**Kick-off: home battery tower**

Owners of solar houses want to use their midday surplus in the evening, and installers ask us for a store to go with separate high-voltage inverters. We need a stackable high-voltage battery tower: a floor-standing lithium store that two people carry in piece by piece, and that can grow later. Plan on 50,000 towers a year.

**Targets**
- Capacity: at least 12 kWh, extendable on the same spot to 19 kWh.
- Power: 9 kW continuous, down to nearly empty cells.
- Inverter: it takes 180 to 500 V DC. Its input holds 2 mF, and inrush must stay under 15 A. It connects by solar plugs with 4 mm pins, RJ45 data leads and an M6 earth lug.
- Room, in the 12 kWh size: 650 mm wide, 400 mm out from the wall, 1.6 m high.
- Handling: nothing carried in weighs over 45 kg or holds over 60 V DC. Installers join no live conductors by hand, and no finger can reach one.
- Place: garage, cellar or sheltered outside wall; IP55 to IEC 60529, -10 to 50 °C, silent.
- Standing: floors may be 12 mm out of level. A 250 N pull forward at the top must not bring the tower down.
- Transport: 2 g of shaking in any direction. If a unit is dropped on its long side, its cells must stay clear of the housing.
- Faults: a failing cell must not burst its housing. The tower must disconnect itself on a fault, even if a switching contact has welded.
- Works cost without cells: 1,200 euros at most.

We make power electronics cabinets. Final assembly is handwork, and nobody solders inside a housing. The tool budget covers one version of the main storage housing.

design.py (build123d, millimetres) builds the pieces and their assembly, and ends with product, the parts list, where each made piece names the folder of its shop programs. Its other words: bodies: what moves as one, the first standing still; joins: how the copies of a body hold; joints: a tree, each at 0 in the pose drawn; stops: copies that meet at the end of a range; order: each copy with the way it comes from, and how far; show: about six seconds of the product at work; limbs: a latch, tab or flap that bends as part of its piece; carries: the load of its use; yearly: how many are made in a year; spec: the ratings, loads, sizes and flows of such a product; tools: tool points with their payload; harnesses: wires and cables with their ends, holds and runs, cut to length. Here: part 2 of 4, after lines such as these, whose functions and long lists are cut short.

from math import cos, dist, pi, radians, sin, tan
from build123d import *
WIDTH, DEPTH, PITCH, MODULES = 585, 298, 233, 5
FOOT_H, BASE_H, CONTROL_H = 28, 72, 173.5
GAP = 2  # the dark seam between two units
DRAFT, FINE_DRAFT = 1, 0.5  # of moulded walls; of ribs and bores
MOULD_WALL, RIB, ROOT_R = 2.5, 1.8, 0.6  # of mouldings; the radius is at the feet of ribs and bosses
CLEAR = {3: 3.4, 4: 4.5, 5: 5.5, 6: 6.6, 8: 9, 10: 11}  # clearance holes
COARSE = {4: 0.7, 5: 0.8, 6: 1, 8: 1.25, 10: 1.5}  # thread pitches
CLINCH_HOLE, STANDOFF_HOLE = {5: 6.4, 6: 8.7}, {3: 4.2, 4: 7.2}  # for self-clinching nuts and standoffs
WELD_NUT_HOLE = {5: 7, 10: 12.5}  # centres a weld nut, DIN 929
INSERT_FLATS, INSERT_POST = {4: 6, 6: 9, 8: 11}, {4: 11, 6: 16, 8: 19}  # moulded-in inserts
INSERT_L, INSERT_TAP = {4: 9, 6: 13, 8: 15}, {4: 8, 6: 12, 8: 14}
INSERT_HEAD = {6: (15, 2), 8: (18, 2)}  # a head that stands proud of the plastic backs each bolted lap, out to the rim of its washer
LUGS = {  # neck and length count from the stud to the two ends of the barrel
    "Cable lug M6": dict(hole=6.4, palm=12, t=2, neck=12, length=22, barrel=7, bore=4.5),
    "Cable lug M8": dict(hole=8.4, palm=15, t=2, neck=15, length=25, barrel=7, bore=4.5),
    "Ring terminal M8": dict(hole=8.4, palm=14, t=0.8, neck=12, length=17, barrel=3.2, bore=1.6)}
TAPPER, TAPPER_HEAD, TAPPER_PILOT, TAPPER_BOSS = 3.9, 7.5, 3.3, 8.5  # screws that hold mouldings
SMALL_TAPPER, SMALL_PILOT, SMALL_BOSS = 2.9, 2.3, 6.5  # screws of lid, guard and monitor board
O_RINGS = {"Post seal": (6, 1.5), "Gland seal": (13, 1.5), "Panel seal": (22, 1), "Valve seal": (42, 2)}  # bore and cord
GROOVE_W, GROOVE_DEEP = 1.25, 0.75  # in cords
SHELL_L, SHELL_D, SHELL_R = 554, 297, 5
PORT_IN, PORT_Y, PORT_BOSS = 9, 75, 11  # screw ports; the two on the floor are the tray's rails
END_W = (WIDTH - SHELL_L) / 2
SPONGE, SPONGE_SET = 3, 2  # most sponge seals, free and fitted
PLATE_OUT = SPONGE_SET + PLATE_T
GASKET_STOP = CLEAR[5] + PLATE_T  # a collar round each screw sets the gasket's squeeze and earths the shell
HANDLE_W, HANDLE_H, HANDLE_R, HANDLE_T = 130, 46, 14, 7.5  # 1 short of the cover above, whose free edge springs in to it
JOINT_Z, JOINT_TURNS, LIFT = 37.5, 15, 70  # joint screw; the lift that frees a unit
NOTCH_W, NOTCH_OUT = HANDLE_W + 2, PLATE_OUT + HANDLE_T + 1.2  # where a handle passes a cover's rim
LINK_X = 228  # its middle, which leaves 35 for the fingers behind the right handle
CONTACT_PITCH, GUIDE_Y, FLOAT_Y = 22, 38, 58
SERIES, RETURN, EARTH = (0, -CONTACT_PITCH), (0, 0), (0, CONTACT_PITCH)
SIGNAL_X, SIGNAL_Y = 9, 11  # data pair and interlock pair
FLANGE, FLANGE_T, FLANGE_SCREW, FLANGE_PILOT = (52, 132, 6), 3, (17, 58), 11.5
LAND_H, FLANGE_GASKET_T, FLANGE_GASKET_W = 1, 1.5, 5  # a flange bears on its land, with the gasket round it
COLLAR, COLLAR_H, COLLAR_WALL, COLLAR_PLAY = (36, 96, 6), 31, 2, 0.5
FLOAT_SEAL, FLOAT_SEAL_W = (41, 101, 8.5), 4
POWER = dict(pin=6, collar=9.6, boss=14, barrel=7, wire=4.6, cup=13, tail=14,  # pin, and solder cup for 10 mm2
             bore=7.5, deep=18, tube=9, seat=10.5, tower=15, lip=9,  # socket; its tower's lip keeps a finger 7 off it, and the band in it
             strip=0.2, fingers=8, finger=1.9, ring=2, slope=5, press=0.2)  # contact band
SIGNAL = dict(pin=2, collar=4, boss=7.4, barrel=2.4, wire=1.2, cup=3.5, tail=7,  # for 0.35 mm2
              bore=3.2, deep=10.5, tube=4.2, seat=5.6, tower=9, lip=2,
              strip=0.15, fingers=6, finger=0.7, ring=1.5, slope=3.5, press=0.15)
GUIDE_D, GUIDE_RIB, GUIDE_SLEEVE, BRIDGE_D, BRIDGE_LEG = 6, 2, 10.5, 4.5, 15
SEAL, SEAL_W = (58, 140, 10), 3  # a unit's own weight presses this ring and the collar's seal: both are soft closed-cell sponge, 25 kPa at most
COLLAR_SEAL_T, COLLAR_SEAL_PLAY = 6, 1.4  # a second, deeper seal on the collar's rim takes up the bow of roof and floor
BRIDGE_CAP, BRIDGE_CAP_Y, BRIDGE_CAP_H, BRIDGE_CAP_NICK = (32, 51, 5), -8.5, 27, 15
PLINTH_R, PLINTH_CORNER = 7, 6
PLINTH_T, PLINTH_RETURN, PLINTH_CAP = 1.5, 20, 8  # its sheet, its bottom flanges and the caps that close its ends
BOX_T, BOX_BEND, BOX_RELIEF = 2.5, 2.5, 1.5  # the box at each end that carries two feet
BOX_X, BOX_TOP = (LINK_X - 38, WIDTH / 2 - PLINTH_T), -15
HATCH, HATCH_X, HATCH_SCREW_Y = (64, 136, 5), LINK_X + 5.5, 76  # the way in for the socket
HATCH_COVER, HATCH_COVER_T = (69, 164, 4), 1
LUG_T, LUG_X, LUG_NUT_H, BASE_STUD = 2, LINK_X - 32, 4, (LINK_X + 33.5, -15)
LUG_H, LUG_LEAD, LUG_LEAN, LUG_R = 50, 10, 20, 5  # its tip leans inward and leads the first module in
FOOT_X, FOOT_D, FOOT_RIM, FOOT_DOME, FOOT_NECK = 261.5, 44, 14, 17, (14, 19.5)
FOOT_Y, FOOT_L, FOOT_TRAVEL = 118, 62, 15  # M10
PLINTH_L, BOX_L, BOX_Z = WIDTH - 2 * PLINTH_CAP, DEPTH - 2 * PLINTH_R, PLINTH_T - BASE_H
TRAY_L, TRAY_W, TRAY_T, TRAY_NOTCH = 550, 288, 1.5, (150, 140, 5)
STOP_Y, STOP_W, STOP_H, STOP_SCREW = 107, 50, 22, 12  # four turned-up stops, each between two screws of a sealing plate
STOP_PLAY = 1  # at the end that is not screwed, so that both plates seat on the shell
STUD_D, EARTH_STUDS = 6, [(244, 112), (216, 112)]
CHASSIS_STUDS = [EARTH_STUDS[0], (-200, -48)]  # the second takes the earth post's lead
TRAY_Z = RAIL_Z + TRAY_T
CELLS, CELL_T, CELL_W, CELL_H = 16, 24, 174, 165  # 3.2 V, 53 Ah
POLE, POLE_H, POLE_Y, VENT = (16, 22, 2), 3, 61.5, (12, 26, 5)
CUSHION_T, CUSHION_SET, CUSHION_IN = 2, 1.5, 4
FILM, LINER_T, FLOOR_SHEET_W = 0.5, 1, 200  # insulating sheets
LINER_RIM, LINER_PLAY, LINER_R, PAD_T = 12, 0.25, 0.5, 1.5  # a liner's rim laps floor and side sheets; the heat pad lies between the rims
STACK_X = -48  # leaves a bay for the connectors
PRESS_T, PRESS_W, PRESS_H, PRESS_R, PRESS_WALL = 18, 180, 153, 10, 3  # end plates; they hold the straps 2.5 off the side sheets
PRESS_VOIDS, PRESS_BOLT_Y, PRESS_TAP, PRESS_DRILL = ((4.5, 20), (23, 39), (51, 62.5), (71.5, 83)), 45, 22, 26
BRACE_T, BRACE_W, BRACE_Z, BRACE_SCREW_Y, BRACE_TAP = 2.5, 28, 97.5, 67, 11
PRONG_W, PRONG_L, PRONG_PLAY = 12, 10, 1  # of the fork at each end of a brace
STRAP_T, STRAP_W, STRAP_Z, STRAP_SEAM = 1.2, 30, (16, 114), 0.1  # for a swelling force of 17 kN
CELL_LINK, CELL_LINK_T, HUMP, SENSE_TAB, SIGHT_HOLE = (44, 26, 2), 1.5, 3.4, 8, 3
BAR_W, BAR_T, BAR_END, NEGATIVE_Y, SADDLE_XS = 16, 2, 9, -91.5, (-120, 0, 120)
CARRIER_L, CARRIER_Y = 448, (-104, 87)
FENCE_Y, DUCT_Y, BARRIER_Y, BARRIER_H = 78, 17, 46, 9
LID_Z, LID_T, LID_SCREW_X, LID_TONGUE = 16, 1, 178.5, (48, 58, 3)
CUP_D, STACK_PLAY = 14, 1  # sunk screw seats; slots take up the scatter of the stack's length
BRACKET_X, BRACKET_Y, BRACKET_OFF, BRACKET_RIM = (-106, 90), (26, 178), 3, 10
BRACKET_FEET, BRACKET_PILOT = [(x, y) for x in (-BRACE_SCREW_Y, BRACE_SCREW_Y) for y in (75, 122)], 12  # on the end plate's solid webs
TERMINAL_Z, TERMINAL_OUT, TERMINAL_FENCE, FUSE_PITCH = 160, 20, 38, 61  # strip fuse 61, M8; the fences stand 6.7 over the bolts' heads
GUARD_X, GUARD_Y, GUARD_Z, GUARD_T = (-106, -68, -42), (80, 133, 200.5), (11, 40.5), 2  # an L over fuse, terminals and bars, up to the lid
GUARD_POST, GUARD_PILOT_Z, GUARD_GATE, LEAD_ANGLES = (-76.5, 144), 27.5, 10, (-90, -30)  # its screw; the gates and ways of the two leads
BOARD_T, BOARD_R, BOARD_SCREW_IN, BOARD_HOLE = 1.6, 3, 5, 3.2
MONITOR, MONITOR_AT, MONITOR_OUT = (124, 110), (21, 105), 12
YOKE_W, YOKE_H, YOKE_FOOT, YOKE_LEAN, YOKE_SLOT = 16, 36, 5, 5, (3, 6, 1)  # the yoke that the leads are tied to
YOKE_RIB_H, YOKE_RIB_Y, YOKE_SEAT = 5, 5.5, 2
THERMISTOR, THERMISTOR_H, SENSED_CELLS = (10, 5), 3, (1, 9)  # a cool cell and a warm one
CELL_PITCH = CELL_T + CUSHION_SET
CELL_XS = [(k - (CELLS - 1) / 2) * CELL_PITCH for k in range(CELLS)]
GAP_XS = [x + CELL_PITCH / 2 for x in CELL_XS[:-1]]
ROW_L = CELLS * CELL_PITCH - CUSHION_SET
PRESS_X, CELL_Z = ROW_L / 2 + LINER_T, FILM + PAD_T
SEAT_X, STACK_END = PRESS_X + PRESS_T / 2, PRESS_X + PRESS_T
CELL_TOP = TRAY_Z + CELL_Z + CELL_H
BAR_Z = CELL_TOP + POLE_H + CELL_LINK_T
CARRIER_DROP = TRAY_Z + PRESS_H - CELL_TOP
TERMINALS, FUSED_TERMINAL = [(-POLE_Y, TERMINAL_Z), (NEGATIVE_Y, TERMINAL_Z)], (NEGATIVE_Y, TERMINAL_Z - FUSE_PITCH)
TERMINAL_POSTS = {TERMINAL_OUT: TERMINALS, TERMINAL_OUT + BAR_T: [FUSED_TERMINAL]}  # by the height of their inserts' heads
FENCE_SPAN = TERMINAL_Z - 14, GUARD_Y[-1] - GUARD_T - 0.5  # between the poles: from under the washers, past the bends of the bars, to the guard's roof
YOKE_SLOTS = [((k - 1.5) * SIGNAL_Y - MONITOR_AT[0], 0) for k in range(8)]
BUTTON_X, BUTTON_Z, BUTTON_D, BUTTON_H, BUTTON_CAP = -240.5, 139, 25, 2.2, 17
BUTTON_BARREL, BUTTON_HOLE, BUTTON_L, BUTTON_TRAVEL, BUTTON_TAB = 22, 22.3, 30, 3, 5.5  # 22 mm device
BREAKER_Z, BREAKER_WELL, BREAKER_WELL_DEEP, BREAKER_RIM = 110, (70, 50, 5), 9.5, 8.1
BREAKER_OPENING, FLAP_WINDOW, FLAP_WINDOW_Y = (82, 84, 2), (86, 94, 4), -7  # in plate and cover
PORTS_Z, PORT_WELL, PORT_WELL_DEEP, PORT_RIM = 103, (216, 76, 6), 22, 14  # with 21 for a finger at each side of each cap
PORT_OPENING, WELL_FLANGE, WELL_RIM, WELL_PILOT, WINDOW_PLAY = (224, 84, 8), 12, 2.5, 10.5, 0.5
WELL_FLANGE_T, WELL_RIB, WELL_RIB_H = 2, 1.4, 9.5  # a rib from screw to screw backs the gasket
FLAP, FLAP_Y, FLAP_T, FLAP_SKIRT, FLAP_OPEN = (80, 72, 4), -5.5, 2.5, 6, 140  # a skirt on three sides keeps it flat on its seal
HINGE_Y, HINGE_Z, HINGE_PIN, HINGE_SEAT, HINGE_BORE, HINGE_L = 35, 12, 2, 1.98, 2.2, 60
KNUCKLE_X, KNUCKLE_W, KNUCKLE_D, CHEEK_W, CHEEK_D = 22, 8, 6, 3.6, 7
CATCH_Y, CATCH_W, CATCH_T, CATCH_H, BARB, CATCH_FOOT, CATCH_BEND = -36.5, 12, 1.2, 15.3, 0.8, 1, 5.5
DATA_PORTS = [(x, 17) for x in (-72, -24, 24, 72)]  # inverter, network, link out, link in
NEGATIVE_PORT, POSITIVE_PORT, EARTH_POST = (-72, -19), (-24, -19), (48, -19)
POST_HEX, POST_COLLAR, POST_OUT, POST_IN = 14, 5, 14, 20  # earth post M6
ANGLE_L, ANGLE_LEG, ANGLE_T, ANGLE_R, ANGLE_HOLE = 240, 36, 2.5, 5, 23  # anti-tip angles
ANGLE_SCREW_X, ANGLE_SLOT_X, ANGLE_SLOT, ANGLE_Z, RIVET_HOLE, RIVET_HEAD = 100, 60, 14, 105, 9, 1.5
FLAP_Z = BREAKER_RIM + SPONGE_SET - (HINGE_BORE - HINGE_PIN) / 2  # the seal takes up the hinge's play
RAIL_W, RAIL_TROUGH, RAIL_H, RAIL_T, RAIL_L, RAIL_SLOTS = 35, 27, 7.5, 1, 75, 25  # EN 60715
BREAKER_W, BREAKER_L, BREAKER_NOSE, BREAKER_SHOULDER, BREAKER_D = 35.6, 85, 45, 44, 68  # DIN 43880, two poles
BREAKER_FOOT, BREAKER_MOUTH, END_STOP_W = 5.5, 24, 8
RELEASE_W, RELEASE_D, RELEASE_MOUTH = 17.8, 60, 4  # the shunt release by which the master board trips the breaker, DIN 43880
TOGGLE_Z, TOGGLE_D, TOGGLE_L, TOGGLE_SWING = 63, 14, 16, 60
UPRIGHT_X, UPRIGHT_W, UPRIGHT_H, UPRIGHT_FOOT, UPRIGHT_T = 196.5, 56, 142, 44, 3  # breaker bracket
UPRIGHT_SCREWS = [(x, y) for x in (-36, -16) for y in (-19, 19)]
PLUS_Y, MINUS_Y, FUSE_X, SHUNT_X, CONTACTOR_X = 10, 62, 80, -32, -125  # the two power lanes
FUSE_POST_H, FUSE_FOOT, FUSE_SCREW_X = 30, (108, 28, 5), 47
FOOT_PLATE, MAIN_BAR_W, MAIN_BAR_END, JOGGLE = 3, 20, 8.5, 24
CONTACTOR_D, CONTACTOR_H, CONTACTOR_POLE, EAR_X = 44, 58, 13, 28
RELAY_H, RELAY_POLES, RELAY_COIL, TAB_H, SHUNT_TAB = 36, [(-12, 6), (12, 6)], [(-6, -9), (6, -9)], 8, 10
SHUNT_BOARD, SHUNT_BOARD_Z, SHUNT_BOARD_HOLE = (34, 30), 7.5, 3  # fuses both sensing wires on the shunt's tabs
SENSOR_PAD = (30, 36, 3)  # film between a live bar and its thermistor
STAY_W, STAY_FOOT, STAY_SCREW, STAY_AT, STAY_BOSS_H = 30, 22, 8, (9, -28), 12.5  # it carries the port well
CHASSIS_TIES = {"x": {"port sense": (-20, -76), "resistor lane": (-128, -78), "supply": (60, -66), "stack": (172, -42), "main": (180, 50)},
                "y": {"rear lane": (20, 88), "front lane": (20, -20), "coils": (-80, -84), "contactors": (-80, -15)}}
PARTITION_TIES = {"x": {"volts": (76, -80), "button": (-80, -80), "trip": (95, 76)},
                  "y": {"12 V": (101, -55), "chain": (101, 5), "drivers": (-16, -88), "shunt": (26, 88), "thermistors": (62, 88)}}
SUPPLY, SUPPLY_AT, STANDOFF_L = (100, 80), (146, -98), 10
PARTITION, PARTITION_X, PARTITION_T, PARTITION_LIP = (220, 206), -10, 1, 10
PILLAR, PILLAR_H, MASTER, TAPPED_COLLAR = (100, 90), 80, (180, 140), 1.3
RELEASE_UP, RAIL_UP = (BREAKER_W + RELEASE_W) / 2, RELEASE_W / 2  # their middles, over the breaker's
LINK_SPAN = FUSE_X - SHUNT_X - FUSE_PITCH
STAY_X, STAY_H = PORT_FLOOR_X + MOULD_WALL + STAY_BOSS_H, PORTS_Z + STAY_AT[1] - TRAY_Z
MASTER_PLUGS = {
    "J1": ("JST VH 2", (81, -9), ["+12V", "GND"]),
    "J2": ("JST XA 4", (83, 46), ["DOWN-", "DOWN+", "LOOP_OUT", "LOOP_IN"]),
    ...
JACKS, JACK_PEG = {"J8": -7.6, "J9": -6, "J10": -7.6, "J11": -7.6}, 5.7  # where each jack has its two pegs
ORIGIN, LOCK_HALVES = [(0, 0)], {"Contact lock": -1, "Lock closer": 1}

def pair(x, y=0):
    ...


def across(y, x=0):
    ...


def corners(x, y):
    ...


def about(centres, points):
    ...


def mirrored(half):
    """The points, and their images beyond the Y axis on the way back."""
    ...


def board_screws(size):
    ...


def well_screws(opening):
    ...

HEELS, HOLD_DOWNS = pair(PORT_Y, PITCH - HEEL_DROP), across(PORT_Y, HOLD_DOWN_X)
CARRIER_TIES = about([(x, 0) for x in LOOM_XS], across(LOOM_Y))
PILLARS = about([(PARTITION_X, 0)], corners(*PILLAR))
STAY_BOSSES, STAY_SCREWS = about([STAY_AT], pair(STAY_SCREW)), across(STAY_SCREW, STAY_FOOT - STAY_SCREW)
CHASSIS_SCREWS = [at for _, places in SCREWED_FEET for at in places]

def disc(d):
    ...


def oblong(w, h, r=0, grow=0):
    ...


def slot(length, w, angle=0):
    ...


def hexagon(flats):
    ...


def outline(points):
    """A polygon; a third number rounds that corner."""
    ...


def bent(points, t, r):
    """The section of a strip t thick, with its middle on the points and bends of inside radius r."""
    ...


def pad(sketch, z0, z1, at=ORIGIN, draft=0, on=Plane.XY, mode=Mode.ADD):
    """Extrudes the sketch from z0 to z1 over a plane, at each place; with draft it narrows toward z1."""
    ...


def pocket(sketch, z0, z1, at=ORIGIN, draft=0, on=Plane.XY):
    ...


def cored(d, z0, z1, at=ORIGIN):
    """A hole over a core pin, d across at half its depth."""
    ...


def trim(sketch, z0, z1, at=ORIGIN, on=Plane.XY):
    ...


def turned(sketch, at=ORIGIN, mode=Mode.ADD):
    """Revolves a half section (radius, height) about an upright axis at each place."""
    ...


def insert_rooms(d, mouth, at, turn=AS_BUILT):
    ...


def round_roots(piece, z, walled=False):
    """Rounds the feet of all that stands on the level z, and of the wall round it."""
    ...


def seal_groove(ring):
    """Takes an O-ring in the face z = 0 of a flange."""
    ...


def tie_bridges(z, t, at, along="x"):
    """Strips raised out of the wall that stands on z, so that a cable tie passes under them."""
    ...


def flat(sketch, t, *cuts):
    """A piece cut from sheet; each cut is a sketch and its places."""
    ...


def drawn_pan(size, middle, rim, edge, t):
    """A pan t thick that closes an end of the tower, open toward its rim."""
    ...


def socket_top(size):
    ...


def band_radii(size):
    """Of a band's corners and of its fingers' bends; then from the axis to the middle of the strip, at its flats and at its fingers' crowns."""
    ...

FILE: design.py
def contact_band(size):
    """An open ring that springs into the socket; from each of its flats an arched finger presses on the pin."""
    t, count, (corner, knee, flats, crown) = size["strip"], size["fingers"], band_radii(size)
    half, root = flats * tan(pi / count), socket_top(size) - size["ring"]
    ring = [Vector(flats, half - t * (k == count - 1)).rotate(Axis.Z, 360 * k / count) for k in range(count)]
    arch = bent([(flats, socket_top(size)), (flats, root), (crown, root - size["slope"]), (flats, root - 2 * size["slope"])], t, knee)
    with BuildPart() as band:
        pad(bent([(flats, t - half), *ring], t, corner), root + corner, socket_top(size))
        finger = extrude(Plane.XZ * arch, size["finger"] / 2, both=True, mode=Mode.PRIVATE)
        with PolarLocations(0, count):
            add(finger)
    return band.part


def make_power_band():
    return contact_band(POWER)


def make_signal_band():
    return contact_band(SIGNAL)


def make_flange_gasket():
    return flat(oblong(*FLANGE), FLANGE_GASKET_T, (oblong(*FLANGE, 0.2 - FLANGE_GASKET_W), ORIGIN))


def make_float_seal():
    return flat(oblong(*FLOAT_SEAL), SPONGE, (oblong(*FLOAT_SEAL, -FLOAT_SEAL_W), ORIGIN))


def make_connector_seal():
    return flat(oblong(*SEAL), SPONGE, (oblong(*SEAL, -SEAL_W), ORIGIN))


def make_collar_seal():
    """Lines the floor of the plug's cup, round the contacts' bosses and the guides."""
    boss = SIGNAL["boss"] + COLLAR_SEAL_PLAY
    return flat(oblong(*COLLAR, -ROOT_R), COLLAR_SEAL_T, (oblong(2 * SIGNAL_X + boss, 2 * SIGNAL_Y + boss, boss / 2), ORIGIN),
                (oblong(POWER["boss"], 2 * GUIDE_Y + GUIDE_SLEEVE, GUIDE_SLEEVE / 2, COLLAR_SEAL_PLAY / 2), ORIGIN))


# Base; its pieces count heights from the deck's top

def make_plinth():
    """Deck, front, rear and bottom flanges in one sheet."""
    t = PLINTH_T
    y, low, lip = DEPTH / 2 - t / 2, t / 2 - BASE_H, DEPTH / 2 - PLINTH_RETURN
    with BuildPart() as plinth:
        pad(bent([(-lip, low), (-y, low), (-y, -t / 2), (y, -t / 2), (y, low), (lip, low)], t, PLINTH_R - t), -PLINTH_L / 2, PLINTH_L / 2, on=Plane.YZ)
        pocket(oblong(*COLLAR, COLLAR_PLAY), -t, 0, [(LINK_X, 0)])
        pocket(disc(TAPPER_HEAD + 1.5), -t, 0, about([(LINK_X, 0)], corners(*FLANGE_SCREW)))
    return plinth.part


def plinth_pan():
    with BuildPart() as pan:
        drawn_pan((DEPTH, BASE_H, PLINTH_R), -BASE_H / 2, END_W - PLINTH_CAP, PLINTH_CORNER, PLINTH_T)
    return pan.part


def make_plinth_cap():
    """Butt-welded to the plinth and ground flush; its rim is notched for the lug."""
    with BuildPart() as cap:
        add(plinth_pan())
        pocket(oblong(NOTCH_W, 2 * PLINTH_CORNER), 0, NOTCH_OUT)
    return cap.part


def make_plinth_end():
    """A pan inside the plinth, with a floor for two feet. One wall lies on the cap; the others prop the deck, two of them under the runners."""
    t, low, fold = BOX_T, BOX_Z, BOX_T + BOX_BEND + BOX_RELIEF
    floor, inner, outer, side = low + t / 2, BOX_X[0] + t / 2, BOX_X[1] - t / 2, (BOX_L - t) / 2
    with BuildPart() as end:
        pad(bent([(inner, -PLINTH_T), (inner, floor), (outer, floor), (outer, BOX_TOP)], t, BOX_BEND), fold - BOX_L / 2, BOX_L / 2 - fold, on=Plane.XZ)
        pad(bent(mirrored([(-side, -PLINTH_T), (-side, floor)]), t, BOX_BEND), BOX_X[0] + fold, BOX_X[1] - fold, on=Plane.YZ)
        pocket(oblong(*HATCH), low, low + t, [(HATCH_X, 0)])
        pocket(disc(WELD_NUT_HOLE[10]), low, low + t, across(FOOT_Y, FOOT_X))
        pocket(disc(WELD_NUT_HOLE[5]), low, low + t, across(HATCH_SCREW_Y, HATCH_X))
    return end.part


def make_base_lug():
    """Stands in for a handle under the first module; its foot carries the socket."""
    outer, low = SHELL_L / 2 + PLATE_OUT + HANDLE_T, -PLINTH_T - LUG_T
    x, lean = outer - LUG_T / 2, Vector(-sin(radians(LUG_LEAN)), 0, cos(radians(LUG_LEAN)))
    tip = (x + LUG_LEAD * lean.X, LUG_H + LUG_LEAD * lean.Z)
    with BuildPart() as lug:
        pad(bent([(LUG_X, low + LUG_T / 2), (x, low + LUG_T / 2), (x, LUG_H), tip], LUG_T, LUG_T), -HANDLE_W / 2, HANDLE_W / 2, on=Plane.XZ)
        fillet(lug.faces().sort_by(Axis.Z)[-1].edges().sort_by(SortBy.LENGTH)[:2], LUG_R)
        pocket(disc(WELD_NUT_HOLE[5]), outer - LUG_T, outer, [(0, JOINT_Z)], on=Plane.YZ)
        pocket(oblong(*COLLAR, COLLAR_PLAY / 2), low, -PLINTH_T, [(LINK_X, 0)])
        pocket(disc(CLEAR[4]), low, -PLINTH_T, about([(LINK_X, 0)], corners(*FLANGE_SCREW)))
        pocket(disc(STUD_D), low, -PLINTH_T, [BASE_STUD])
    return lug.part


def make_hatch_cover():
    return flat(oblong(*HATCH_COVER), HATCH_COVER_T, (disc(CLEAR[5]), across(HATCH_SCREW_Y)))


def make_base_bridge():
    """Joins the series path to the return path. Its ends lie on z = 0."""
    leg, half = BRIDGE_LEG, CONTACT_PITCH / 2
    with BuildPart() as bridge:
        with BuildSketch(Plane.XY.offset(-leg)):
            with Locations((0, -half)):
                Circle(BRIDGE_D / 2)
        revolve(axis=Axis((0, 0, -leg), (1, 0, 0)), revolution_arc=180)
        pad(disc(BRIDGE_D), -leg, 0, across(half))
    return bridge.part


def bridge_cap_form(inset):
    """The outside of the cap as a solid, or its inside; its rear wall passes round the earth contact's tower."""
    with BuildPart() as form:
        pad(oblong(*BRIDGE_CAP, -inset), 0, inset - BRIDGE_CAP_H, [(0, BRIDGE_CAP_Y)], DRAFT)
        pocket(disc(BRIDGE_CAP_NICK + 2 * inset), -BRIDGE_CAP_H, 0, [EARTH], DRAFT)
        fillet(form.edges(Select.NEW).sort_by(SortBy.LENGTH)[-2:], MOULD_WALL + 1.5 - inset)
        fillet(form.edges().group_by(Axis.Z)[0], MOULD_WALL + ROOT_R - inset)
    return form.part


def make_bridge_cap():
    """Seals the bridge and the interlock loop to the lock of the base's socket."""
    with BuildPart() as cap:
        add(bridge_cap_form(0))
        add(bridge_cap_form(MOULD_WALL), mode=Mode.SUBTRACT)
    return cap.part


# Cell stack

def tray_sheet(studs, side):
    """Slides on a shell's rails; z = 0 is its upper face. The stops on that side are screwed to the sealing plate."""
    stop = SHELL_L / 2 + SPONGE_SET - TRAY_T / 2
    left, right = sorted((side * stop, -side * (stop - STOP_PLAY)))
    pad(oblong(TRAY_L, TRAY_W, 4), -TRAY_T, 0)
    for y in (-STOP_Y, STOP_Y):
        pad(bent([(left, STOP_H), (left, -TRAY_T / 2), (right, -TRAY_T / 2), (right, STOP_H)], TRAY_T, TRAY_T),
            y - STOP_W / 2, y + STOP_W / 2, on=Plane.XZ)
    pocket(disc(CLINCH_HOLE[5]), side * stop - TRAY_T, side * stop + TRAY_T, pair(STOP_Y, STOP_SCREW), on=Plane.YZ)
    pocket(oblong(*TRAY_NOTCH), -TRAY_T, 0, [(TRAY_L / 2, 0)])
    pocket(disc(STUD_D), -TRAY_T, 0, studs)


def make_cell_tray():
    with BuildPart() as tray:
        tray_sheet(EARTH_STUDS, -1)
        pocket(slot(CLEAR[5] + 2 * STACK_PLAY, CLEAR[5]), -TRAY_T, 0, HOLD_DOWNS)
        pocket(disc(CLEAR[6]), -TRAY_T, 0, across(PRESS_BOLT_Y, STACK_X + SEAT_X))
        pocket(slot(CLEAR[6] + 2 * STACK_PLAY, CLEAR[6]), -TRAY_T, 0, across(PRESS_BOLT_Y, STACK_X - SEAT_X))
    return tray.part


def make_floor_sheet():
    return flat(oblong(2 * PRESS_X, FLOOR_SHEET_W, 3), FILM)


def make_heat_pad():
    return flat(oblong(ROW_L - 2 * (LINER_RIM + 1), CELL_W, 3), PAD_T)


def make_side_sheet():
    return flat(oblong(ROW_L - 2 * LINER_R, CELL_H, 3), FILM)


def liner_form(skin, deep=LINER_RIM):
    """The end of the cell row with a skin on it, as a solid that runs on past the cell's top."""
    with BuildPart(mode=Mode.PRIVATE) as form:
        grow = skin + (deep + skin) * tan(radians(DRAFT))
        pad(oblong(CELL_W + 2 * (FILM + LINER_PLAY), CELL_H + 2 * LINER_PLAY + LINER_RIM, LINER_R + LINER_PLAY, grow), -deep, skin, [(0, LINER_RIM / 2)], DRAFT)
        fillet(form.edges().group_by(Axis.Z)[-1], LINER_R + skin)
    return form.part


def make_end_liner():
    """A cap with closed corners, round the bottom and both sides of an end cell; z = 0 is the cell's face."""
    with BuildPart() as liner:
        add(liner_form(LINER_T))
        add(liner_form(0), mode=Mode.SUBTRACT)
        pocket(oblong(2 * CELL_W, CELL_H), -LINER_RIM, LINER_T, [(0, CELL_H - 2 * LINER_PLAY)])
    return liner.part


def make_cushion():
    return flat(oblong(CELL_W, CELL_H, 8, -CUSHION_IN), CUSHION_T)


def make_end_plate():
    """A length of hollow section; x = 0 is the face toward the cells."""
    middle, half = PRESS_T / 2, PRESS_W / 2
    with BuildPart() as plate:
        pad(outline([(0, -half, 1), (PRESS_T, -half, PRESS_R), (PRESS_T, half, PRESS_R), (0, half, 1)]), 0, PRESS_H)
        for y0, y1 in PRESS_VOIDS:
            pocket(oblong(PRESS_T - 2 * PRESS_WALL, y1 - y0, 2), 0, PRESS_H, across((y0 + y1) / 2, middle))
        pocket(disc(6 - COARSE[6]), 0, PRESS_DRILL, across(PRESS_BOLT_Y, middle))
        pocket(disc(6), 0, PRESS_TAP, across(PRESS_BOLT_Y, middle))  # tapped M6
        pocket(disc(TAPPER_PILOT), PRESS_H - BRACKET_PILOT, PRESS_H, [(middle, 0)])
        pocket(disc(TAPPER_PILOT), PRESS_T - BRACKET_PILOT, PRESS_T, about([(0, -TRAY_Z)], BRACKET_FEET), on=Plane.YZ)
        pocket(disc(5), PRESS_T - BRACE_TAP, PRESS_T, pair(BRACE_SCREW_Y, BRACE_Z - TRAY_Z), on=Plane.YZ)  # tapped M5
    return plate.part


def make_stack_brace():
    """Lies across an end plate; its forks ride on the ports in the shell's walls and take the stack's sway in transport."""
    y, z = SHELL_D / 2 - PORT_IN, (PITCH + GAP) / 2
    root, gap, low, high = y - PORT_BOSS / 2 - PRONG_PLAY, PORT_BOSS / 2 + PRONG_PLAY, BRACE_Z - BRACE_W / 2, BRACE_Z + BRACE_W / 2
    tip = root + PRONG_L
    half = [(PRESS_W / 2, low, 10), (tip, z - gap - PRONG_W, 3), (tip, z - gap, 2), (root, z - gap, 1.5), (root, z + gap, 1.5), (tip, z + gap, 2),
            (tip, z + gap + PRONG_W, 3), (root - PRONG_W, z + gap + PRONG_W, 10), (BRACE_SCREW_Y, high, 10)]
    return flat(outline(mirrored(half)), BRACE_T, (disc(CLEAR[5]), pair(BRACE_SCREW_Y, BRACE_Z)))


def make_strap():
    """A butt-welded loop, put on while the stack is pressed."""
    x, y = STACK_END + STRAP_T / 2, (PRESS_W + STRAP_T) / 2
    with BuildPart() as strap:
        pad(bent([(-x, -STRAP_SEAM / 2), (-x, -y), (x, -y), (x, y), (-x, y), (-x, STRAP_SEAM / 2)], STRAP_T, PRESS_R), 0, STRAP_W)
    return strap.part


def make_cell_link():
    """Joins two poles; the hump gives as the cells swell, and the tab takes a sensing wire."""
    (length, width, _), t = CELL_LINK, CELL_LINK_T
    with BuildPart() as link:
        pad(bent([(-length / 2, t / 2), (-HUMP, t / 2), (0, HUMP + t / 2), (HUMP, t / 2), (length / 2, t / 2)], t, t), -width / 2, width / 2, on=Plane.XZ)
        trim(oblong(*CELL_LINK), 0, HUMP + t)
        pad(oblong(SENSE_TAB, 2 * SENSE_TAB, 1), 0, t, [(CELL_PITCH / 2, width / 2)])
        pocket(disc(SIGHT_HOLE), 0, t, pair(CELL_PITCH / 2))
    return link.part


def make_end_tab():
    """From the last pole to the terminal seat over the end plate; its middle lies between the two."""
    half = (SEAT_X - CELL_XS[-1]) / 2
    return flat(oblong(2 * (half + BAR_END), *CELL_LINK[1:]), CELL_LINK_T, (disc(SIGHT_HOLE), [(-half, 0)]), (disc(CLEAR[6]), [(half, 0)]))


def terminal_bar(start):
    """Runs from start to the stack's right end and turns down onto a terminal post."""
    x, drop = STACK_END + TERMINAL_OUT, TERMINAL_Z - BAR_Z
    pad(bent([(start, BAR_T / 2), (x + BAR_T / 2, BAR_T / 2), (x + BAR_T / 2, drop - BAR_END)], BAR_T, BAR_T), -BAR_W / 2, BAR_W / 2, on=Plane.XZ)
    pocket(disc(CLEAR[8]), x, x + BAR_T, [(0, drop)], on=Plane.YZ)


def make_positive_bar():
    with BuildPart() as bar:
        terminal_bar(SEAT_X - BAR_END)
        pocket(disc(CLEAR[6]), 0, BAR_T, [(SEAT_X, 0)])
    return bar.part


def make_negative_bar():
    reach, half = -POLE_Y - NEGATIVE_Y, BAR_W / 2
    elbow = [(-half, -half, 4), (BAR_W, -half), (BAR_W, half), (half, half, 2), (half, reach + BAR_END, 2), (-half, reach + BAR_END, 2)]
    with BuildPart() as bar:
        terminal_bar(-SEAT_X)
        pad(outline(elbow), 0, BAR_T, [(-SEAT_X, 0)])
        pocket(slot(CLEAR[6] + STACK_PLAY, CLEAR[6]), 0, BAR_T, [(-SEAT_X, reach)])
    return bar.part

def make_link_carrier():
    """Lies on the cells: pockets for the links, ducts for the sensing wires, a channel with saddles for the negative bar."""
    (front, rear), wall, length = CARRIER_Y, MOULD_WALL, CARRIER_L - 8
    seats, posts = pair(SEAT_X, -POLE_Y), corners(LID_SCREW_X, DUCT_Y)
    barriers = [(x, (1 if k % 2 else -1) * (FENCE_Y + BARRIER_Y) / 2) for k, x in enumerate(GAP_XS)]
    with BuildPart() as carrier:
        pad(oblong(CARRIER_L, rear - front, 3), 0, wall, [(0, (front + rear) / 2)], DRAFT)
        pad(oblong(length, RIB), wall, LID_Z, across(FENCE_Y) + [(0, front + RIB)], FINE_DRAFT)
        pocket(oblong(BAR_W + 4, 2 * RIB), LID_Z, wall, [(-SEAT_X, -FENCE_Y)], DRAFT)
        pad(oblong(length, RIB), wall, BARRIER_H, across(DUCT_Y), FINE_DRAFT)
        pad(oblong(RIB, FENCE_Y - BARRIER_Y), wall, BARRIER_H, barriers, FINE_DRAFT)
        pad(disc(SMALL_BOSS), wall, LID_Z, posts, FINE_DRAFT)
        round_roots(carrier, wall)
        pad(oblong(RIB, -FENCE_Y - front - RIB), wall, BARRIER_H, [(x, (front + RIB - FENCE_Y) / 2) for x in SADDLE_XS], FINE_DRAFT)
        pocket(oblong(2 * RIB, BAR_W + 0.6), BARRIER_H, BAR_Z - CELL_TOP, [(x, NEGATIVE_Y) for x in SADDLE_XS], DRAFT)
        cored(SMALL_PILOT, LID_Z, wall, posts)
        pad(disc(INSERT_POST[6]), 0, CARRIER_DROP, seats, DRAFT)
        insert_rooms(6, POLE_H, seats)
        pad(disc(CUP_D), 0, CARRIER_DROP, pair(SEAT_X), DRAFT)
        pocket(disc(CUP_D - 4.5), wall, CARRIER_DROP + wall, pair(SEAT_X), DRAFT)
        pocket(slot(CLEAR[4] + STACK_PLAY, CLEAR[4]), CARRIER_DROP, 0, pair(SEAT_X))
        pocket(oblong(*POLE, 1.5), wall, 0, about([(x, 0) for x in CELL_XS], across(POLE_Y)), DRAFT)
        pocket(oblong(*VENT, 1), wall, 0, [(x, 0) for x in CELL_XS], DRAFT)
        tie_bridges(0, wall, CARRIER_TIES)
    return carrier.part


def make_cell_lid():
    front, rear = CARRIER_Y
    with BuildPart() as lid:
        pad(oblong(CARRIER_L, rear - front, 3), 0, LID_T, [(0, (front + rear) / 2)])
        pad(oblong(*LID_TONGUE), 0, LID_T, [(CARRIER_L / 2, front + LID_TONGUE[1] / 2)])  # over the bends of both bars
        pocket(oblong(*VENT), 0, LID_T, [(x, 0) for x in CELL_XS])
        pocket(disc(CLEAR[3]), 0, LID_T, corners(LID_SCREW_X, DUCT_Y))
    return lid.part


def make_board_bracket():
    """Bridges straps and brace on the right end plate, and carries the monitor board, both terminals and the module's fuse."""
    (x0, x1), (y0, y1), (low, high), face = BRACKET_X, BRACKET_Y, FENCE_SPAN, BRACKET_OFF + MOULD_WALL
    size, middle, posts = (x1 - x0, y1 - y0, 5), [((x0 + x1) / 2, (y0 + y1) / 2)], about([MONITOR_AT], board_screws(MONITOR))
    with BuildPart() as bracket:
        pad(oblong(*size), BRACKET_OFF, BRACKET_RIM, middle, DRAFT)
        pocket(oblong(*size, -2), BRACKET_RIM, face, middle, DRAFT)
        pad(disc(SMALL_BOSS), face, MONITOR_OUT, posts, DRAFT)
        for top, at in TERMINAL_POSTS.items():
            pad(disc(INSERT_POST[8]), face, top - INSERT_HEAD[8][1], at, DRAFT)
        pad(disc(TAPPER_BOSS), face, GUARD_Z[1] - GUARD_T, [GUARD_POST], DRAFT)
        round_roots(bracket, face, walled=True)
        for (x, _), end in zip(about(TERMINALS[:1], pair((-POLE_Y - NEGATIVE_Y) / 2)), (high, 2 * TERMINAL_Z - low)):  # the socket passes over the short fence
            pad(oblong(RIB + 0.4, end - low), BRACKET_OFF, TERMINAL_FENCE, [(x, (low + end) / 2)], FINE_DRAFT)
        for x in (GUARD_X[0] + MOULD_WALL / 2, GUARD_X[-1] - MOULD_WALL / 2):  # two rims close the way behind the guard's sides
            pad(oblong(MOULD_WALL, high - y1 + BRACKET_RIM), BRACKET_OFF, BRACKET_RIM, [(x, (high + y1 - BRACKET_RIM) / 2)], DRAFT)
        for top, at in TERMINAL_POSTS.items():
            insert_rooms(8, top, at)
        pad(disc(CUP_D), BRACKET_OFF, 0, BRACKET_FEET, DRAFT)
        round_roots(bracket, BRACKET_OFF)
        pocket(disc(CUP_D - 4.5), face, MOULD_WALL, BRACKET_FEET, DRAFT)
        round_roots(bracket, MOULD_WALL, walled=True)
        cored(SMALL_PILOT, MONITOR_OUT, BRACKET_OFF, posts)
        cored(SMALL_PILOT, GUARD_Z[1] - GUARD_T, GUARD_PILOT_Z, [GUARD_POST])
        cored(CLEAR[3], BRACKET_OFF, GUARD_PILOT_Z, [GUARD_POST])
        pocket(disc(CLEAR[4]), 0, face, BRACKET_FEET)
        pocket(disc(CLEAR[10]), 0, face, pair(BRACE_SCREW_Y, BRACE_Z))  # clears the heads of the brace's screws
    return bracket.part


def guard_outline(inset):
    (left, step, right), (low, waist, top), r = GUARD_X, GUARD_Y, 4 - inset
    left, step, right, low, waist, top = left + inset, step - inset, right - inset, low + inset, waist + inset, top - inset
    return outline([(left, low, r), (step, low, r), (step, waist, 1 + inset), (right, waist, r), (right, top, r), (left, top, r)])


def guard_gates():
    """Where the two leads pass the guard's skirt, in plan and in height."""
    gate = Pos(LUGS["Cable lug M8"]["length"], 0) * oblong(2 * GUARD_GATE, GUARD_GATE)
    return [(Location(at, angle) * gate, GUARD_Z[1] - 2 * GUARD_T) for at, angle in zip((TERMINALS[0], FUSED_TERMINAL), LEAD_ANGLES)]


def make_terminal_guard():
    """Keeps fingers and tools off a module's fuse, terminals and bars, which are never dead."""
    edge, top = GUARD_Z
    with BuildPart() as guard:
        pad(guard_outline(0), edge, top, draft=DRAFT)
        fillet(guard.edges().group_by(Axis.Z)[-1], GUARD_T + ROOT_R)
        pocket(guard_outline(GUARD_T), edge, top - GUARD_T, draft=DRAFT)
        round_roots(guard, top - GUARD_T, walled=True)
        for gate, height in guard_gates():
            pocket(gate, edge, height, draft=DRAFT)
        pocket(disc(CLEAR[3]), edge, top, [GUARD_POST])
    return guard.part


def make_lead_yoke():
    """Spans the monitor board on its two middle screws; each lead is tied through two slots."""
    screw, t = MONITOR[0] / 2 - BOARD_SCREW_IN, MOULD_WALL
    heel = screw - YOKE_FOOT - t / 2
    half = [(-screw - YOKE_FOOT, t / 2), (-heel, t / 2), (YOKE_LEAN - heel, YOKE_H - t / 2)]
    with BuildPart() as yoke:
        pad(oblong(MONITOR[0], YOKE_W, 3), 0, YOKE_H, draft=DRAFT)
        trim(bent(mirrored(half), t, 1.5), -YOKE_W, YOKE_W, on=Plane.XZ)
        pad(oblong(2 * (heel - YOKE_LEAN), RIB), YOKE_H - t, YOKE_H - t - YOKE_RIB_H, across(YOKE_RIB_Y), FINE_DRAFT)
        pocket(disc(CLEAR[3]), 0, t, pair(screw))
        pocket(disc(SMALL_BOSS), YOKE_SEAT, t, pair(screw))
        pocket(oblong(*YOKE_SLOT), YOKE_H, YOKE_H - t, YOKE_SLOTS, DRAFT)
    return yoke.part


def board(size, *pegs):
    return flat(oblong(*size, BOARD_R), BOARD_T, *[(disc(BOARD_HOLE), at) for at in (board_screws(size), *pegs)])


def make_monitor_board():
    return board(MONITOR)


# Control unit

def make_master_board():
    return board(MASTER, *[about([MASTER_PLUGS[ref][1]], across(JACK_PEG, x)) for ref, x in JACKS.items()])


def make_supply_board():
    return board(SUPPLY)


def make_shunt_board():
    return flat(oblong(*SHUNT_BOARD, BOARD_R), BOARD_T, (disc(SHUNT_BOARD_HOLE), pair(SHUNT_TAB)))


def make_sensor_pad():
    return flat(oblong(*SENSOR_PAD), FILM)


def well(recess, size, deep, rim, opening):
    """A recess that is screwed to the inside of a sealing plate, from outside; z = 0 is its gasket face."""
    wall, back, screws, (w, h) = MOULD_WALL, -WELL_FLANGE_T, well_screws(opening), (side + WELL_FLANGE for side in opening[:2])
    pad(oblong(w + WELL_FLANGE, h + WELL_FLANGE, 3), 0, back, draft=DRAFT)
    pad(oblong(*size, WELL_RIM), 0, rim, draft=DRAFT)
    round_roots(recess, 0)
    pad(oblong(*size, wall - rim * tan(radians(DRAFT))), 0, -deep - wall, draft=DRAFT)
    pocket(oblong(*size), rim, -deep, draft=DRAFT)
    round_roots(recess, -deep, walled=True)
    pad(disc(TAPPER_BOSS), back, back - WELL_PILOT, screws, DRAFT)
    pad(oblong(w, WELL_RIB), back, back - WELL_RIB_H, across(h / 2), FINE_DRAFT)
    pad(oblong(WELL_RIB, h), back, back - WELL_RIB_H, pair(w / 2), FINE_DRAFT)
    round_roots(recess, back, walled=True)
    pad(disc(GASKET_STOP), 0, SPONGE_SET, screws, DRAFT)
    cored(TAPPER_PILOT, SPONGE_SET, -WELL_PILOT, screws)


def make_breaker_well():
    cheek, lip = CHEEK_D / 2, FLAP_Z + FLAP_T
    hook = [(CATCH_Y - BARB, 0), (CATCH_Y + CATCH_T + 0.2, 0), (CATCH_Y + CATCH_T, CATCH_H), (CATCH_Y + 0.4, CATCH_H),
            (CATCH_Y - BARB, lip + 0.6), (CATCH_Y - BARB, lip), (CATCH_Y, lip), (CATCH_Y - 0.2, CATCH_FOOT + 0.5, ROOT_R), (CATCH_Y - BARB, CATCH_FOOT)]
    with BuildPart() as recess:
        well(recess, BREAKER_WELL, BREAKER_WELL_DEEP, BREAKER_RIM, BREAKER_OPENING)
        pocket(oblong(BREAKER_NOSE, BREAKER_W, 0, 0.5), -BREAKER_WELL_DEEP - MOULD_WALL, 0)  # cover window 46
        cheeks = pair((HINGE_L - CHEEK_W) / 2, HINGE_Y)
        pad(oblong(CHEEK_W, CHEEK_D, 0, 0.1), 0, HINGE_Z + cheek, cheeks, FINE_DRAFT)
        fillet(recess.edges().filter_by(Axis.X).group_by(Axis.Z)[-1], cheek - 0.3)
        pocket(disc(HINGE_SEAT), -HINGE_L, HINGE_L, [(HINGE_Y, HINGE_Z)], on=Plane.YZ)
        pad(outline(hook), 0, CATCH_W / 2, on=Plane.YZ)
        pad(outline(hook), 0, -CATCH_W / 2, on=Plane.YZ)
    return recess.part


def make_port_well():
    back, (bore, cord) = -PORT_WELL_DEEP - MOULD_WALL, O_RINGS["Post seal"]
    with BuildPart() as recess:
        well(recess, PORT_WELL, PORT_WELL_DEEP, PORT_RIM, PORT_OPENING)
        pocket(disc(20.3), back, 0, DATA_PORTS)  # gland holes M20
        pocket(disc(12.3), back, 0, [POSITIVE_PORT, NEGATIVE_PORT])  # gland holes M12
        pad(hexagon(POST_HEX + 4.5), -PORT_WELL_DEEP, 3 - PORT_WELL_DEEP, [EARTH_POST], DRAFT)  # keeps the post from turning
        pocket(hexagon(POST_HEX + 0.3), 3 - PORT_WELL_DEEP, -PORT_WELL_DEEP, [EARTH_POST], DRAFT)
        pocket(disc(CLEAR[6]), back, 0, [EARTH_POST])
        pocket(disc(bore + 2 * GROOVE_W * cord), -PORT_WELL_DEEP - GROOVE_DEEP * cord, 0, [EARTH_POST])
        pad(disc(TAPPER_BOSS), back, back - STAY_BOSS_H, STAY_BOSSES, DRAFT)
        cored(TAPPER_PILOT, back - STAY_BOSS_H, back, STAY_BOSSES)
    return recess.part


def make_port_stay():
    """Holds the port well on the chassis, so that the ports are wired before the chassis slides in."""
    t = TRAY_T
    with BuildPart() as stay:
        pad(bent([(STAY_FOOT, t / 2), (t / 2, t / 2), (t / 2, STAY_H + STAY_SCREW)], t, t), -STAY_W / 2, STAY_W / 2, on=Plane.XZ)
        pocket(disc(CLEAR[4]), 0, t, STAY_SCREWS)
        pocket(disc(CLEAR[4]), 0, t, pair(STAY_SCREW, STAY_H), on=Plane.YZ)
    return stay.part


def well_gasket(opening):
    w, h = (side + 2 * WELL_FLANGE for side in opening[:2])
    return flat(oblong(w, h, 3), SPONGE, (oblong(*opening), ORIGIN), (disc(GASKET_STOP), well_screws(opening)))


def make_breaker_well_gasket():
    return well_gasket(BREAKER_OPENING)


def make_port_well_gasket():
    return well_gasket(PORT_OPENING)


def make_flap():
    top, hem = FLAP_Z + FLAP_T, FLAP_Z - FLAP_SKIRT
    with BuildPart() as flap:
        pad(oblong(*FLAP), FLAP_Z, top, [(0, FLAP_Y)])
        pad(oblong(*FLAP), FLAP_Z, hem, [(0, FLAP_Y)], DRAFT)
        pocket(oblong(*FLAP, -RIB), hem, FLAP_Z, [(0, FLAP_Y)], DRAFT)
        pocket(oblong(2 * FLAP[0], 2 * HINGE_Y - BREAKER_WELL[1]), hem, FLAP_Z, [(0, HINGE_Y)], DRAFT)
        pad(oblong(KNUCKLE_W, KNUCKLE_D), FLAP_Z, top, pair(KNUCKLE_X, HINGE_Y - KNUCKLE_D / 2))
        for x in (-KNUCKLE_X, KNUCKLE_X):
            pad(disc(KNUCKLE_D), x - KNUCKLE_W / 2, x + KNUCKLE_W / 2, [(HINGE_Y, HINGE_Z)], on=Plane.YZ)
        pocket(disc(HINGE_BORE), -HINGE_L, HINGE_L, [(HINGE_Y, HINGE_Z)], on=Plane.YZ)
        pocket(oblong(CATCH_W + 1.5, CATCH_T + 2, 0.5), FLAP_Z, top, [(0, CATCH_Y + CATCH_T / 2 + 0.85)])
    return flap.part


def make_flap_seal():
    return flat(oblong(*BREAKER_WELL, WELL_RIM + 0.5), SPONGE, (oblong(*BREAKER_WELL, -1), ORIGIN))


def make_earth_post():
    with BuildPart() as post:
        pad(disc(6), -POST_IN, POST_COLLAR + POST_OUT)
        chamfer(post.edges().filter_by(GeomType.CIRCLE), 0.6)
        pad(hexagon(POST_HEX), 0, POST_COLLAR)
    return post.part


def make_chassis():
    tapped = CHASSIS_SCREWS + PILLARS
    with BuildPart() as chassis:
        tray_sheet(CHASSIS_STUDS, 1)
        pad(disc(4 + TRAY_T), -TRAY_T - TAPPED_COLLAR, -TRAY_T, tapped)  # drawn collars, tapped M4
        pocket(disc(4), -TRAY_T - TAPPED_COLLAR, 0, tapped)
        pocket(disc(STANDOFF_HOLE[3]), -TRAY_T, 0, about([SUPPLY_AT], board_screws(SUPPLY)))
        for along, ties in CHASSIS_TIES.items():
            tie_bridges(-TRAY_T, TRAY_T, ties.values(), along)
    return chassis.part


def make_breaker_bracket():
    t, tapped = UPRIGHT_T, about([(0, BREAKER_Z + RAIL_UP - TRAY_Z)], across(RAIL_SLOTS))
    with BuildPart() as bracket:
        pad(bent([(-UPRIGHT_FOOT, t / 2), (-t / 2, t / 2), (-t / 2, UPRIGHT_H)], t, t), -UPRIGHT_W / 2, UPRIGHT_W / 2, on=Plane.XZ)
        pocket(disc(CLEAR[4]), 0, t, UPRIGHT_SCREWS)
        pad(disc(4 + t), -t - TAPPED_COLLAR, -t, tapped, on=Plane.YZ)  # drawn collars, tapped M4
        pocket(disc(4), -t - TAPPED_COLLAR, 0, tapped, on=Plane.YZ)
    return bracket.part


def make_partition():
    (length, width), t = PARTITION, PARTITION_T
    y = width / 2 - t / 2
    with BuildPart() as partition:
        pad(bent([(-y, -PARTITION_LIP), (-y, t / 2), (y, t / 2), (y, -PARTITION_LIP)], t, t), -length / 2, length / 2, on=Plane.YZ)
        pocket(disc(CLEAR[4]), 0, t, corners(*PILLAR))
        pocket(disc(STANDOFF_HOLE[3]), 0, t, board_screws(MASTER))
        for along, ties in PARTITION_TIES.items():
            tie_bridges(0, t, ties.values(), along)
    return partition.part


def make_fuse_base():
    """Takes a strip fuse 61 on two posts with M8 bushes moulded in, cored from below up to a closed web."""
    posts, floor = pair(FUSE_PITCH / 2), FUSE_POST_H - INSERT_L[8]
    with BuildPart() as base:
        pad(oblong(*FUSE_FOOT), 0, FOOT_PLATE, draft=DRAFT)
        pad(disc(INSERT_POST[8]), FOOT_PLATE, FUSE_POST_H - INSERT_HEAD[8][1], posts, FINE_DRAFT)
        pad(oblong(FUSE_PITCH, MOULD_WALL), FOOT_PLATE, floor, draft=DRAFT)
        round_roots(base, FOOT_PLATE)
        insert_rooms(8, FUSE_POST_H, posts)
        pocket(disc(INSERT_POST[8] - 2 * FOOT_PLATE), 0, floor - MOULD_WALL, posts, DRAFT)
        round_roots(base, floor - MOULD_WALL, walled=True)
        pocket(disc(CLEAR[4]), 0, FOOT_PLATE, pair(FUSE_SCREW_X))
    return base.part


def pole_offset(base_x):
    return CONTACTOR_X + CONTACTOR_POLE - base_x + FUSE_PITCH / 2


def contactor_bar(base_x):
    """From the left post of a fuse base, at the origin, up to a contactor's right pole."""
    pole = pole_offset(base_x)
    low, high, step = BAR_T / 2, CONTACTOR_H - FUSE_POST_H + BAR_T / 2, pole + JOGGLE
    with BuildPart() as bar:
        pad(bent([(pole - MAIN_BAR_END, high), (step, high), (step, low), (MAIN_BAR_END, low)], BAR_T, BAR_T), -MAIN_BAR_W / 2, MAIN_BAR_W / 2, on=Plane.XZ)
        pocket(disc(CLEAR[8]), 0, BAR_T)
        pocket(disc(CLEAR[6]), 0, CONTACTOR_H, [(pole, 0)])
    return bar.part


def make_fuse_bar():
    return contactor_bar(FUSE_X)


def make_shunt_bar():
    return contactor_bar(SHUNT_X)


def make_shunt_link():
    """Joins the posts of two bases: fuse to shunt, and each main fuse's line side to its auxiliary fuse."""
    return flat(oblong(LINK_SPAN + 2 * MAIN_BAR_END, MAIN_BAR_W, 2), BAR_T, (disc(CLEAR[8]), pair(LINK_SPAN / 2)))


def anti_tip_angle(leg_hole, flange_hole):
    """The heel lies on the X axis; the leg hangs down from it."""
    t = ANGLE_T
    with BuildPart() as angle:
        pad(bent([(t / 2, -ANGLE_LEG), (t / 2, -t / 2), (ANGLE_LEG, -t / 2)], t, t), -ANGLE_L / 2, ANGLE_L / 2, on=Plane.YZ)
        fillet(angle.edges().filter_by(Axis.Y).group_by(Axis.Z)[0] + angle.edges().filter_by(Axis.Z).group_by(Axis.Y)[-1], ANGLE_R)
        pocket(leg_hole, -t, 0, pair(ANGLE_SCREW_X, -ANGLE_HOLE), on=Plane.XZ)
        pocket(flange_hole, -t, 0, pair(ANGLE_SLOT_X, ANGLE_HOLE))
    return angle.part


def make_tower_angle():
    """Comes down with the control unit onto the wall angle; its slots set the distance."""
    return anti_tip_angle(disc(CLEAR[6]), slot(ANGLE_SLOT, CLEAR[6], 90))


def make_wall_angle():
    """Upright slots take two wall anchors M8, and its flange two captive nuts."""
    return anti_tip_angle(slot(ANGLE_SLOT, CLEAR[8], 90), disc(CLINCH_HOLE[6]))


# Bought units, to their catalogue sizes

def make_cell():
    """The positive pole, toward +y, has the wider collar."""
    with BuildPart() as cell:
        pad(oblong(CELL_T, CELL_W, 2), 0, CELL_H)
        pad(oblong(*POLE[:2]), CELL_H, CELL_H + POLE_H, across(POLE_Y))
        pad(oblong(*POLE[:2], 0, 0.3), CELL_H, CELL_H + 1, [(0, POLE_Y)])
        pocket(slot(VENT[1], VENT[0], 90), CELL_H - 0.8, CELL_H)
    return cell.part


def make_thermistor():
    return flat(oblong(*THERMISTOR), THERMISTOR_H)


def make_foot():
    r, (neck, neck_h) = FOOT_D / 2, FOOT_NECK
    with BuildPart() as foot:
        turned(outline([(0, 0), (r, 0, 3), (r, FOOT_RIM, 4), (r - 8, FOOT_DOME, 6), (5, FOOT_DOME), (5, FOOT_L - 1), (4, FOOT_L), (0, FOOT_L)]))
        pad(hexagon(neck), FOOT_DOME, neck_h)
    return foot.part


def make_breather():
    with BuildPart() as breather:
        pad(hexagon(19), 0, 3)
        pad(disc(16), 3, 7)
        pad(disc(12), -10, 0)
        pocket(disc(7), -10, 5.5)
        pocket(oblong(18, 3), 3.5, 5.5)
        pad(disc(7), 2.5, 3)  # membrane
        seal_groove("Gland seal")
    return breather.part


def make_relief_valve():
    """Its membrane breathes in service, and bursts to open the whole bore to four windows."""
    with BuildPart() as valve:
        pad(hexagon(50), 0, 3)
        pad(disc(46), 3, 9.5)
        pad(disc(40), -10, 0)
        pocket(disc(34), -10, 8)
        pocket(oblong(48, 22) + oblong(22, 48), 3.5, 8)
        pad(disc(34), 2.5, 3)  # membrane
        seal_groove("Valve seal")
    return valve.part


def make_button():
    with BuildPart() as body:
        pad(disc(BUTTON_D), 0, BUTTON_H)
        chamfer(body.edges().sort_by(Axis.Z)[-1], 1.4)
        pad(disc(BUTTON_BARREL), -16, 0)
        pad(disc(BUTTON_BARREL - 2), -BUTTON_L, 0)
        pad(oblong(0.5, 2.8), -BUTTON_L - TAB_H, -BUTTON_L, ORIGIN + pair(BUTTON_TAB) + across(BUTTON_TAB))
        pocket(disc(19.4), BUTTON_H - 0.25, BUTTON_H)  # light ring
        pocket(disc(BUTTON_CAP + 0.2), -0.3 - BUTTON_TRAVEL, BUTTON_H)
        seal_groove("Panel seal")
    return body.part


def make_button_cap():
    with BuildPart() as cap:
        pad(disc(BUTTON_CAP), -0.3, BUTTON_H + 0.3)
        fillet(cap.edges().sort_by(Axis.Z)[-1], 0.25)
    return cap.part


def rail_foot(width):
    """DIN foot: the rail runs along Y with its lips' front face on z = 0."""
    pocket(oblong(RAIL_W - 3, width), -BREAKER_FOOT, 0)
    pocket(oblong(RAIL_W + 0.2, width), -RAIL_T - 0.2, 0)


def make_breaker():
    pole = BREAKER_W / 4
    with BuildPart() as case:
        pad(oblong(BREAKER_L, BREAKER_W), -BREAKER_FOOT, BREAKER_SHOULDER)
        pad(oblong(BREAKER_NOSE, BREAKER_W), 0, BREAKER_D)
        rail_foot(BREAKER_W)
        for side in (-1, 1):
            pocket(oblong(9, 5), side * BREAKER_L / 2, side * (BREAKER_L / 2 - 12), pair(pole, BREAKER_MOUTH), on=Plane.YZ)
        pocket(disc(7), BREAKER_SHOULDER - 8, BREAKER_SHOULDER, corners(BREAKER_L / 2 - 8, pole))
        pocket(disc(TOGGLE_D + 0.2), 2 - BREAKER_W / 2, BREAKER_W / 2 - 2, [(0, TOGGLE_Z)], on=Plane.XZ)
        pocket(oblong(TOGGLE_D - 2, BREAKER_W - 4), TOGGLE_Z, BREAKER_D)
    return case.part


def make_shunt_release():
    with BuildPart() as case:
        pad(oblong(BREAKER_L, RELEASE_W), -BREAKER_FOOT, BREAKER_SHOULDER)
        pad(oblong(BREAKER_NOSE, RELEASE_W), 0, RELEASE_D)
        rail_foot(RELEASE_W)
        pocket(oblong(5, 5), BREAKER_L / 2 - 12, BREAKER_L / 2, pair(RELEASE_MOUTH, BREAKER_MOUTH), on=Plane.YZ)
        pocket(disc(5), BREAKER_SHOULDER - 8, BREAKER_SHOULDER, across(RELEASE_MOUTH, BREAKER_L / 2 - 8))
    return case.part


def make_breaker_toggle():
    half = BREAKER_W / 2 - 2.1
    with BuildPart() as toggle:
        pad(disc(TOGGLE_D), -half, half, on=Plane.XZ)
        pad(oblong(5.4, 10), 0, TOGGLE_L - 2, across(BREAKER_W / 4))
        pad(oblong(5.4, 5, 1.5), -half, half, [(0, TOGGLE_L - 2.5)], on=Plane.XZ)
    return toggle.part


def make_breaker_rail():
    side, t = RAIL_TROUGH / 2 - RAIL_T / 2, RAIL_T
    half = [(-RAIL_W / 2, -t / 2), (-side, -t / 2), (-side, t / 2 - RAIL_H)]
    with BuildPart() as rail:
        pad(bent(mirrored(half), t, 0.4), -RAIL_L / 2, RAIL_L / 2, on=Plane.XZ)
        pocket(slot(15, 5.3, 90), -RAIL_H, 0, ORIGIN + across(RAIL_SLOTS))
    return rail.part


def make_rail_stop():
    with BuildPart() as stop:
        pad(oblong(45, END_STOP_W), -BREAKER_FOOT, 28)
        rail_foot(END_STOP_W)
        pocket(disc(5), 18, 28)
    return stop.part


def bolt_tags(inner):
    """The two tags of a fuse or shunt, from its body to past the bolts."""
    end = FUSE_PITCH / 2 + MAIN_BAR_END
    pad(oblong(end - inner, 17), 0, BAR_T, pair((end + inner) / 2))
    pocket(slot(CLEAR[8] + 1, CLEAR[8]), 0, BAR_T, pair(FUSE_PITCH / 2))
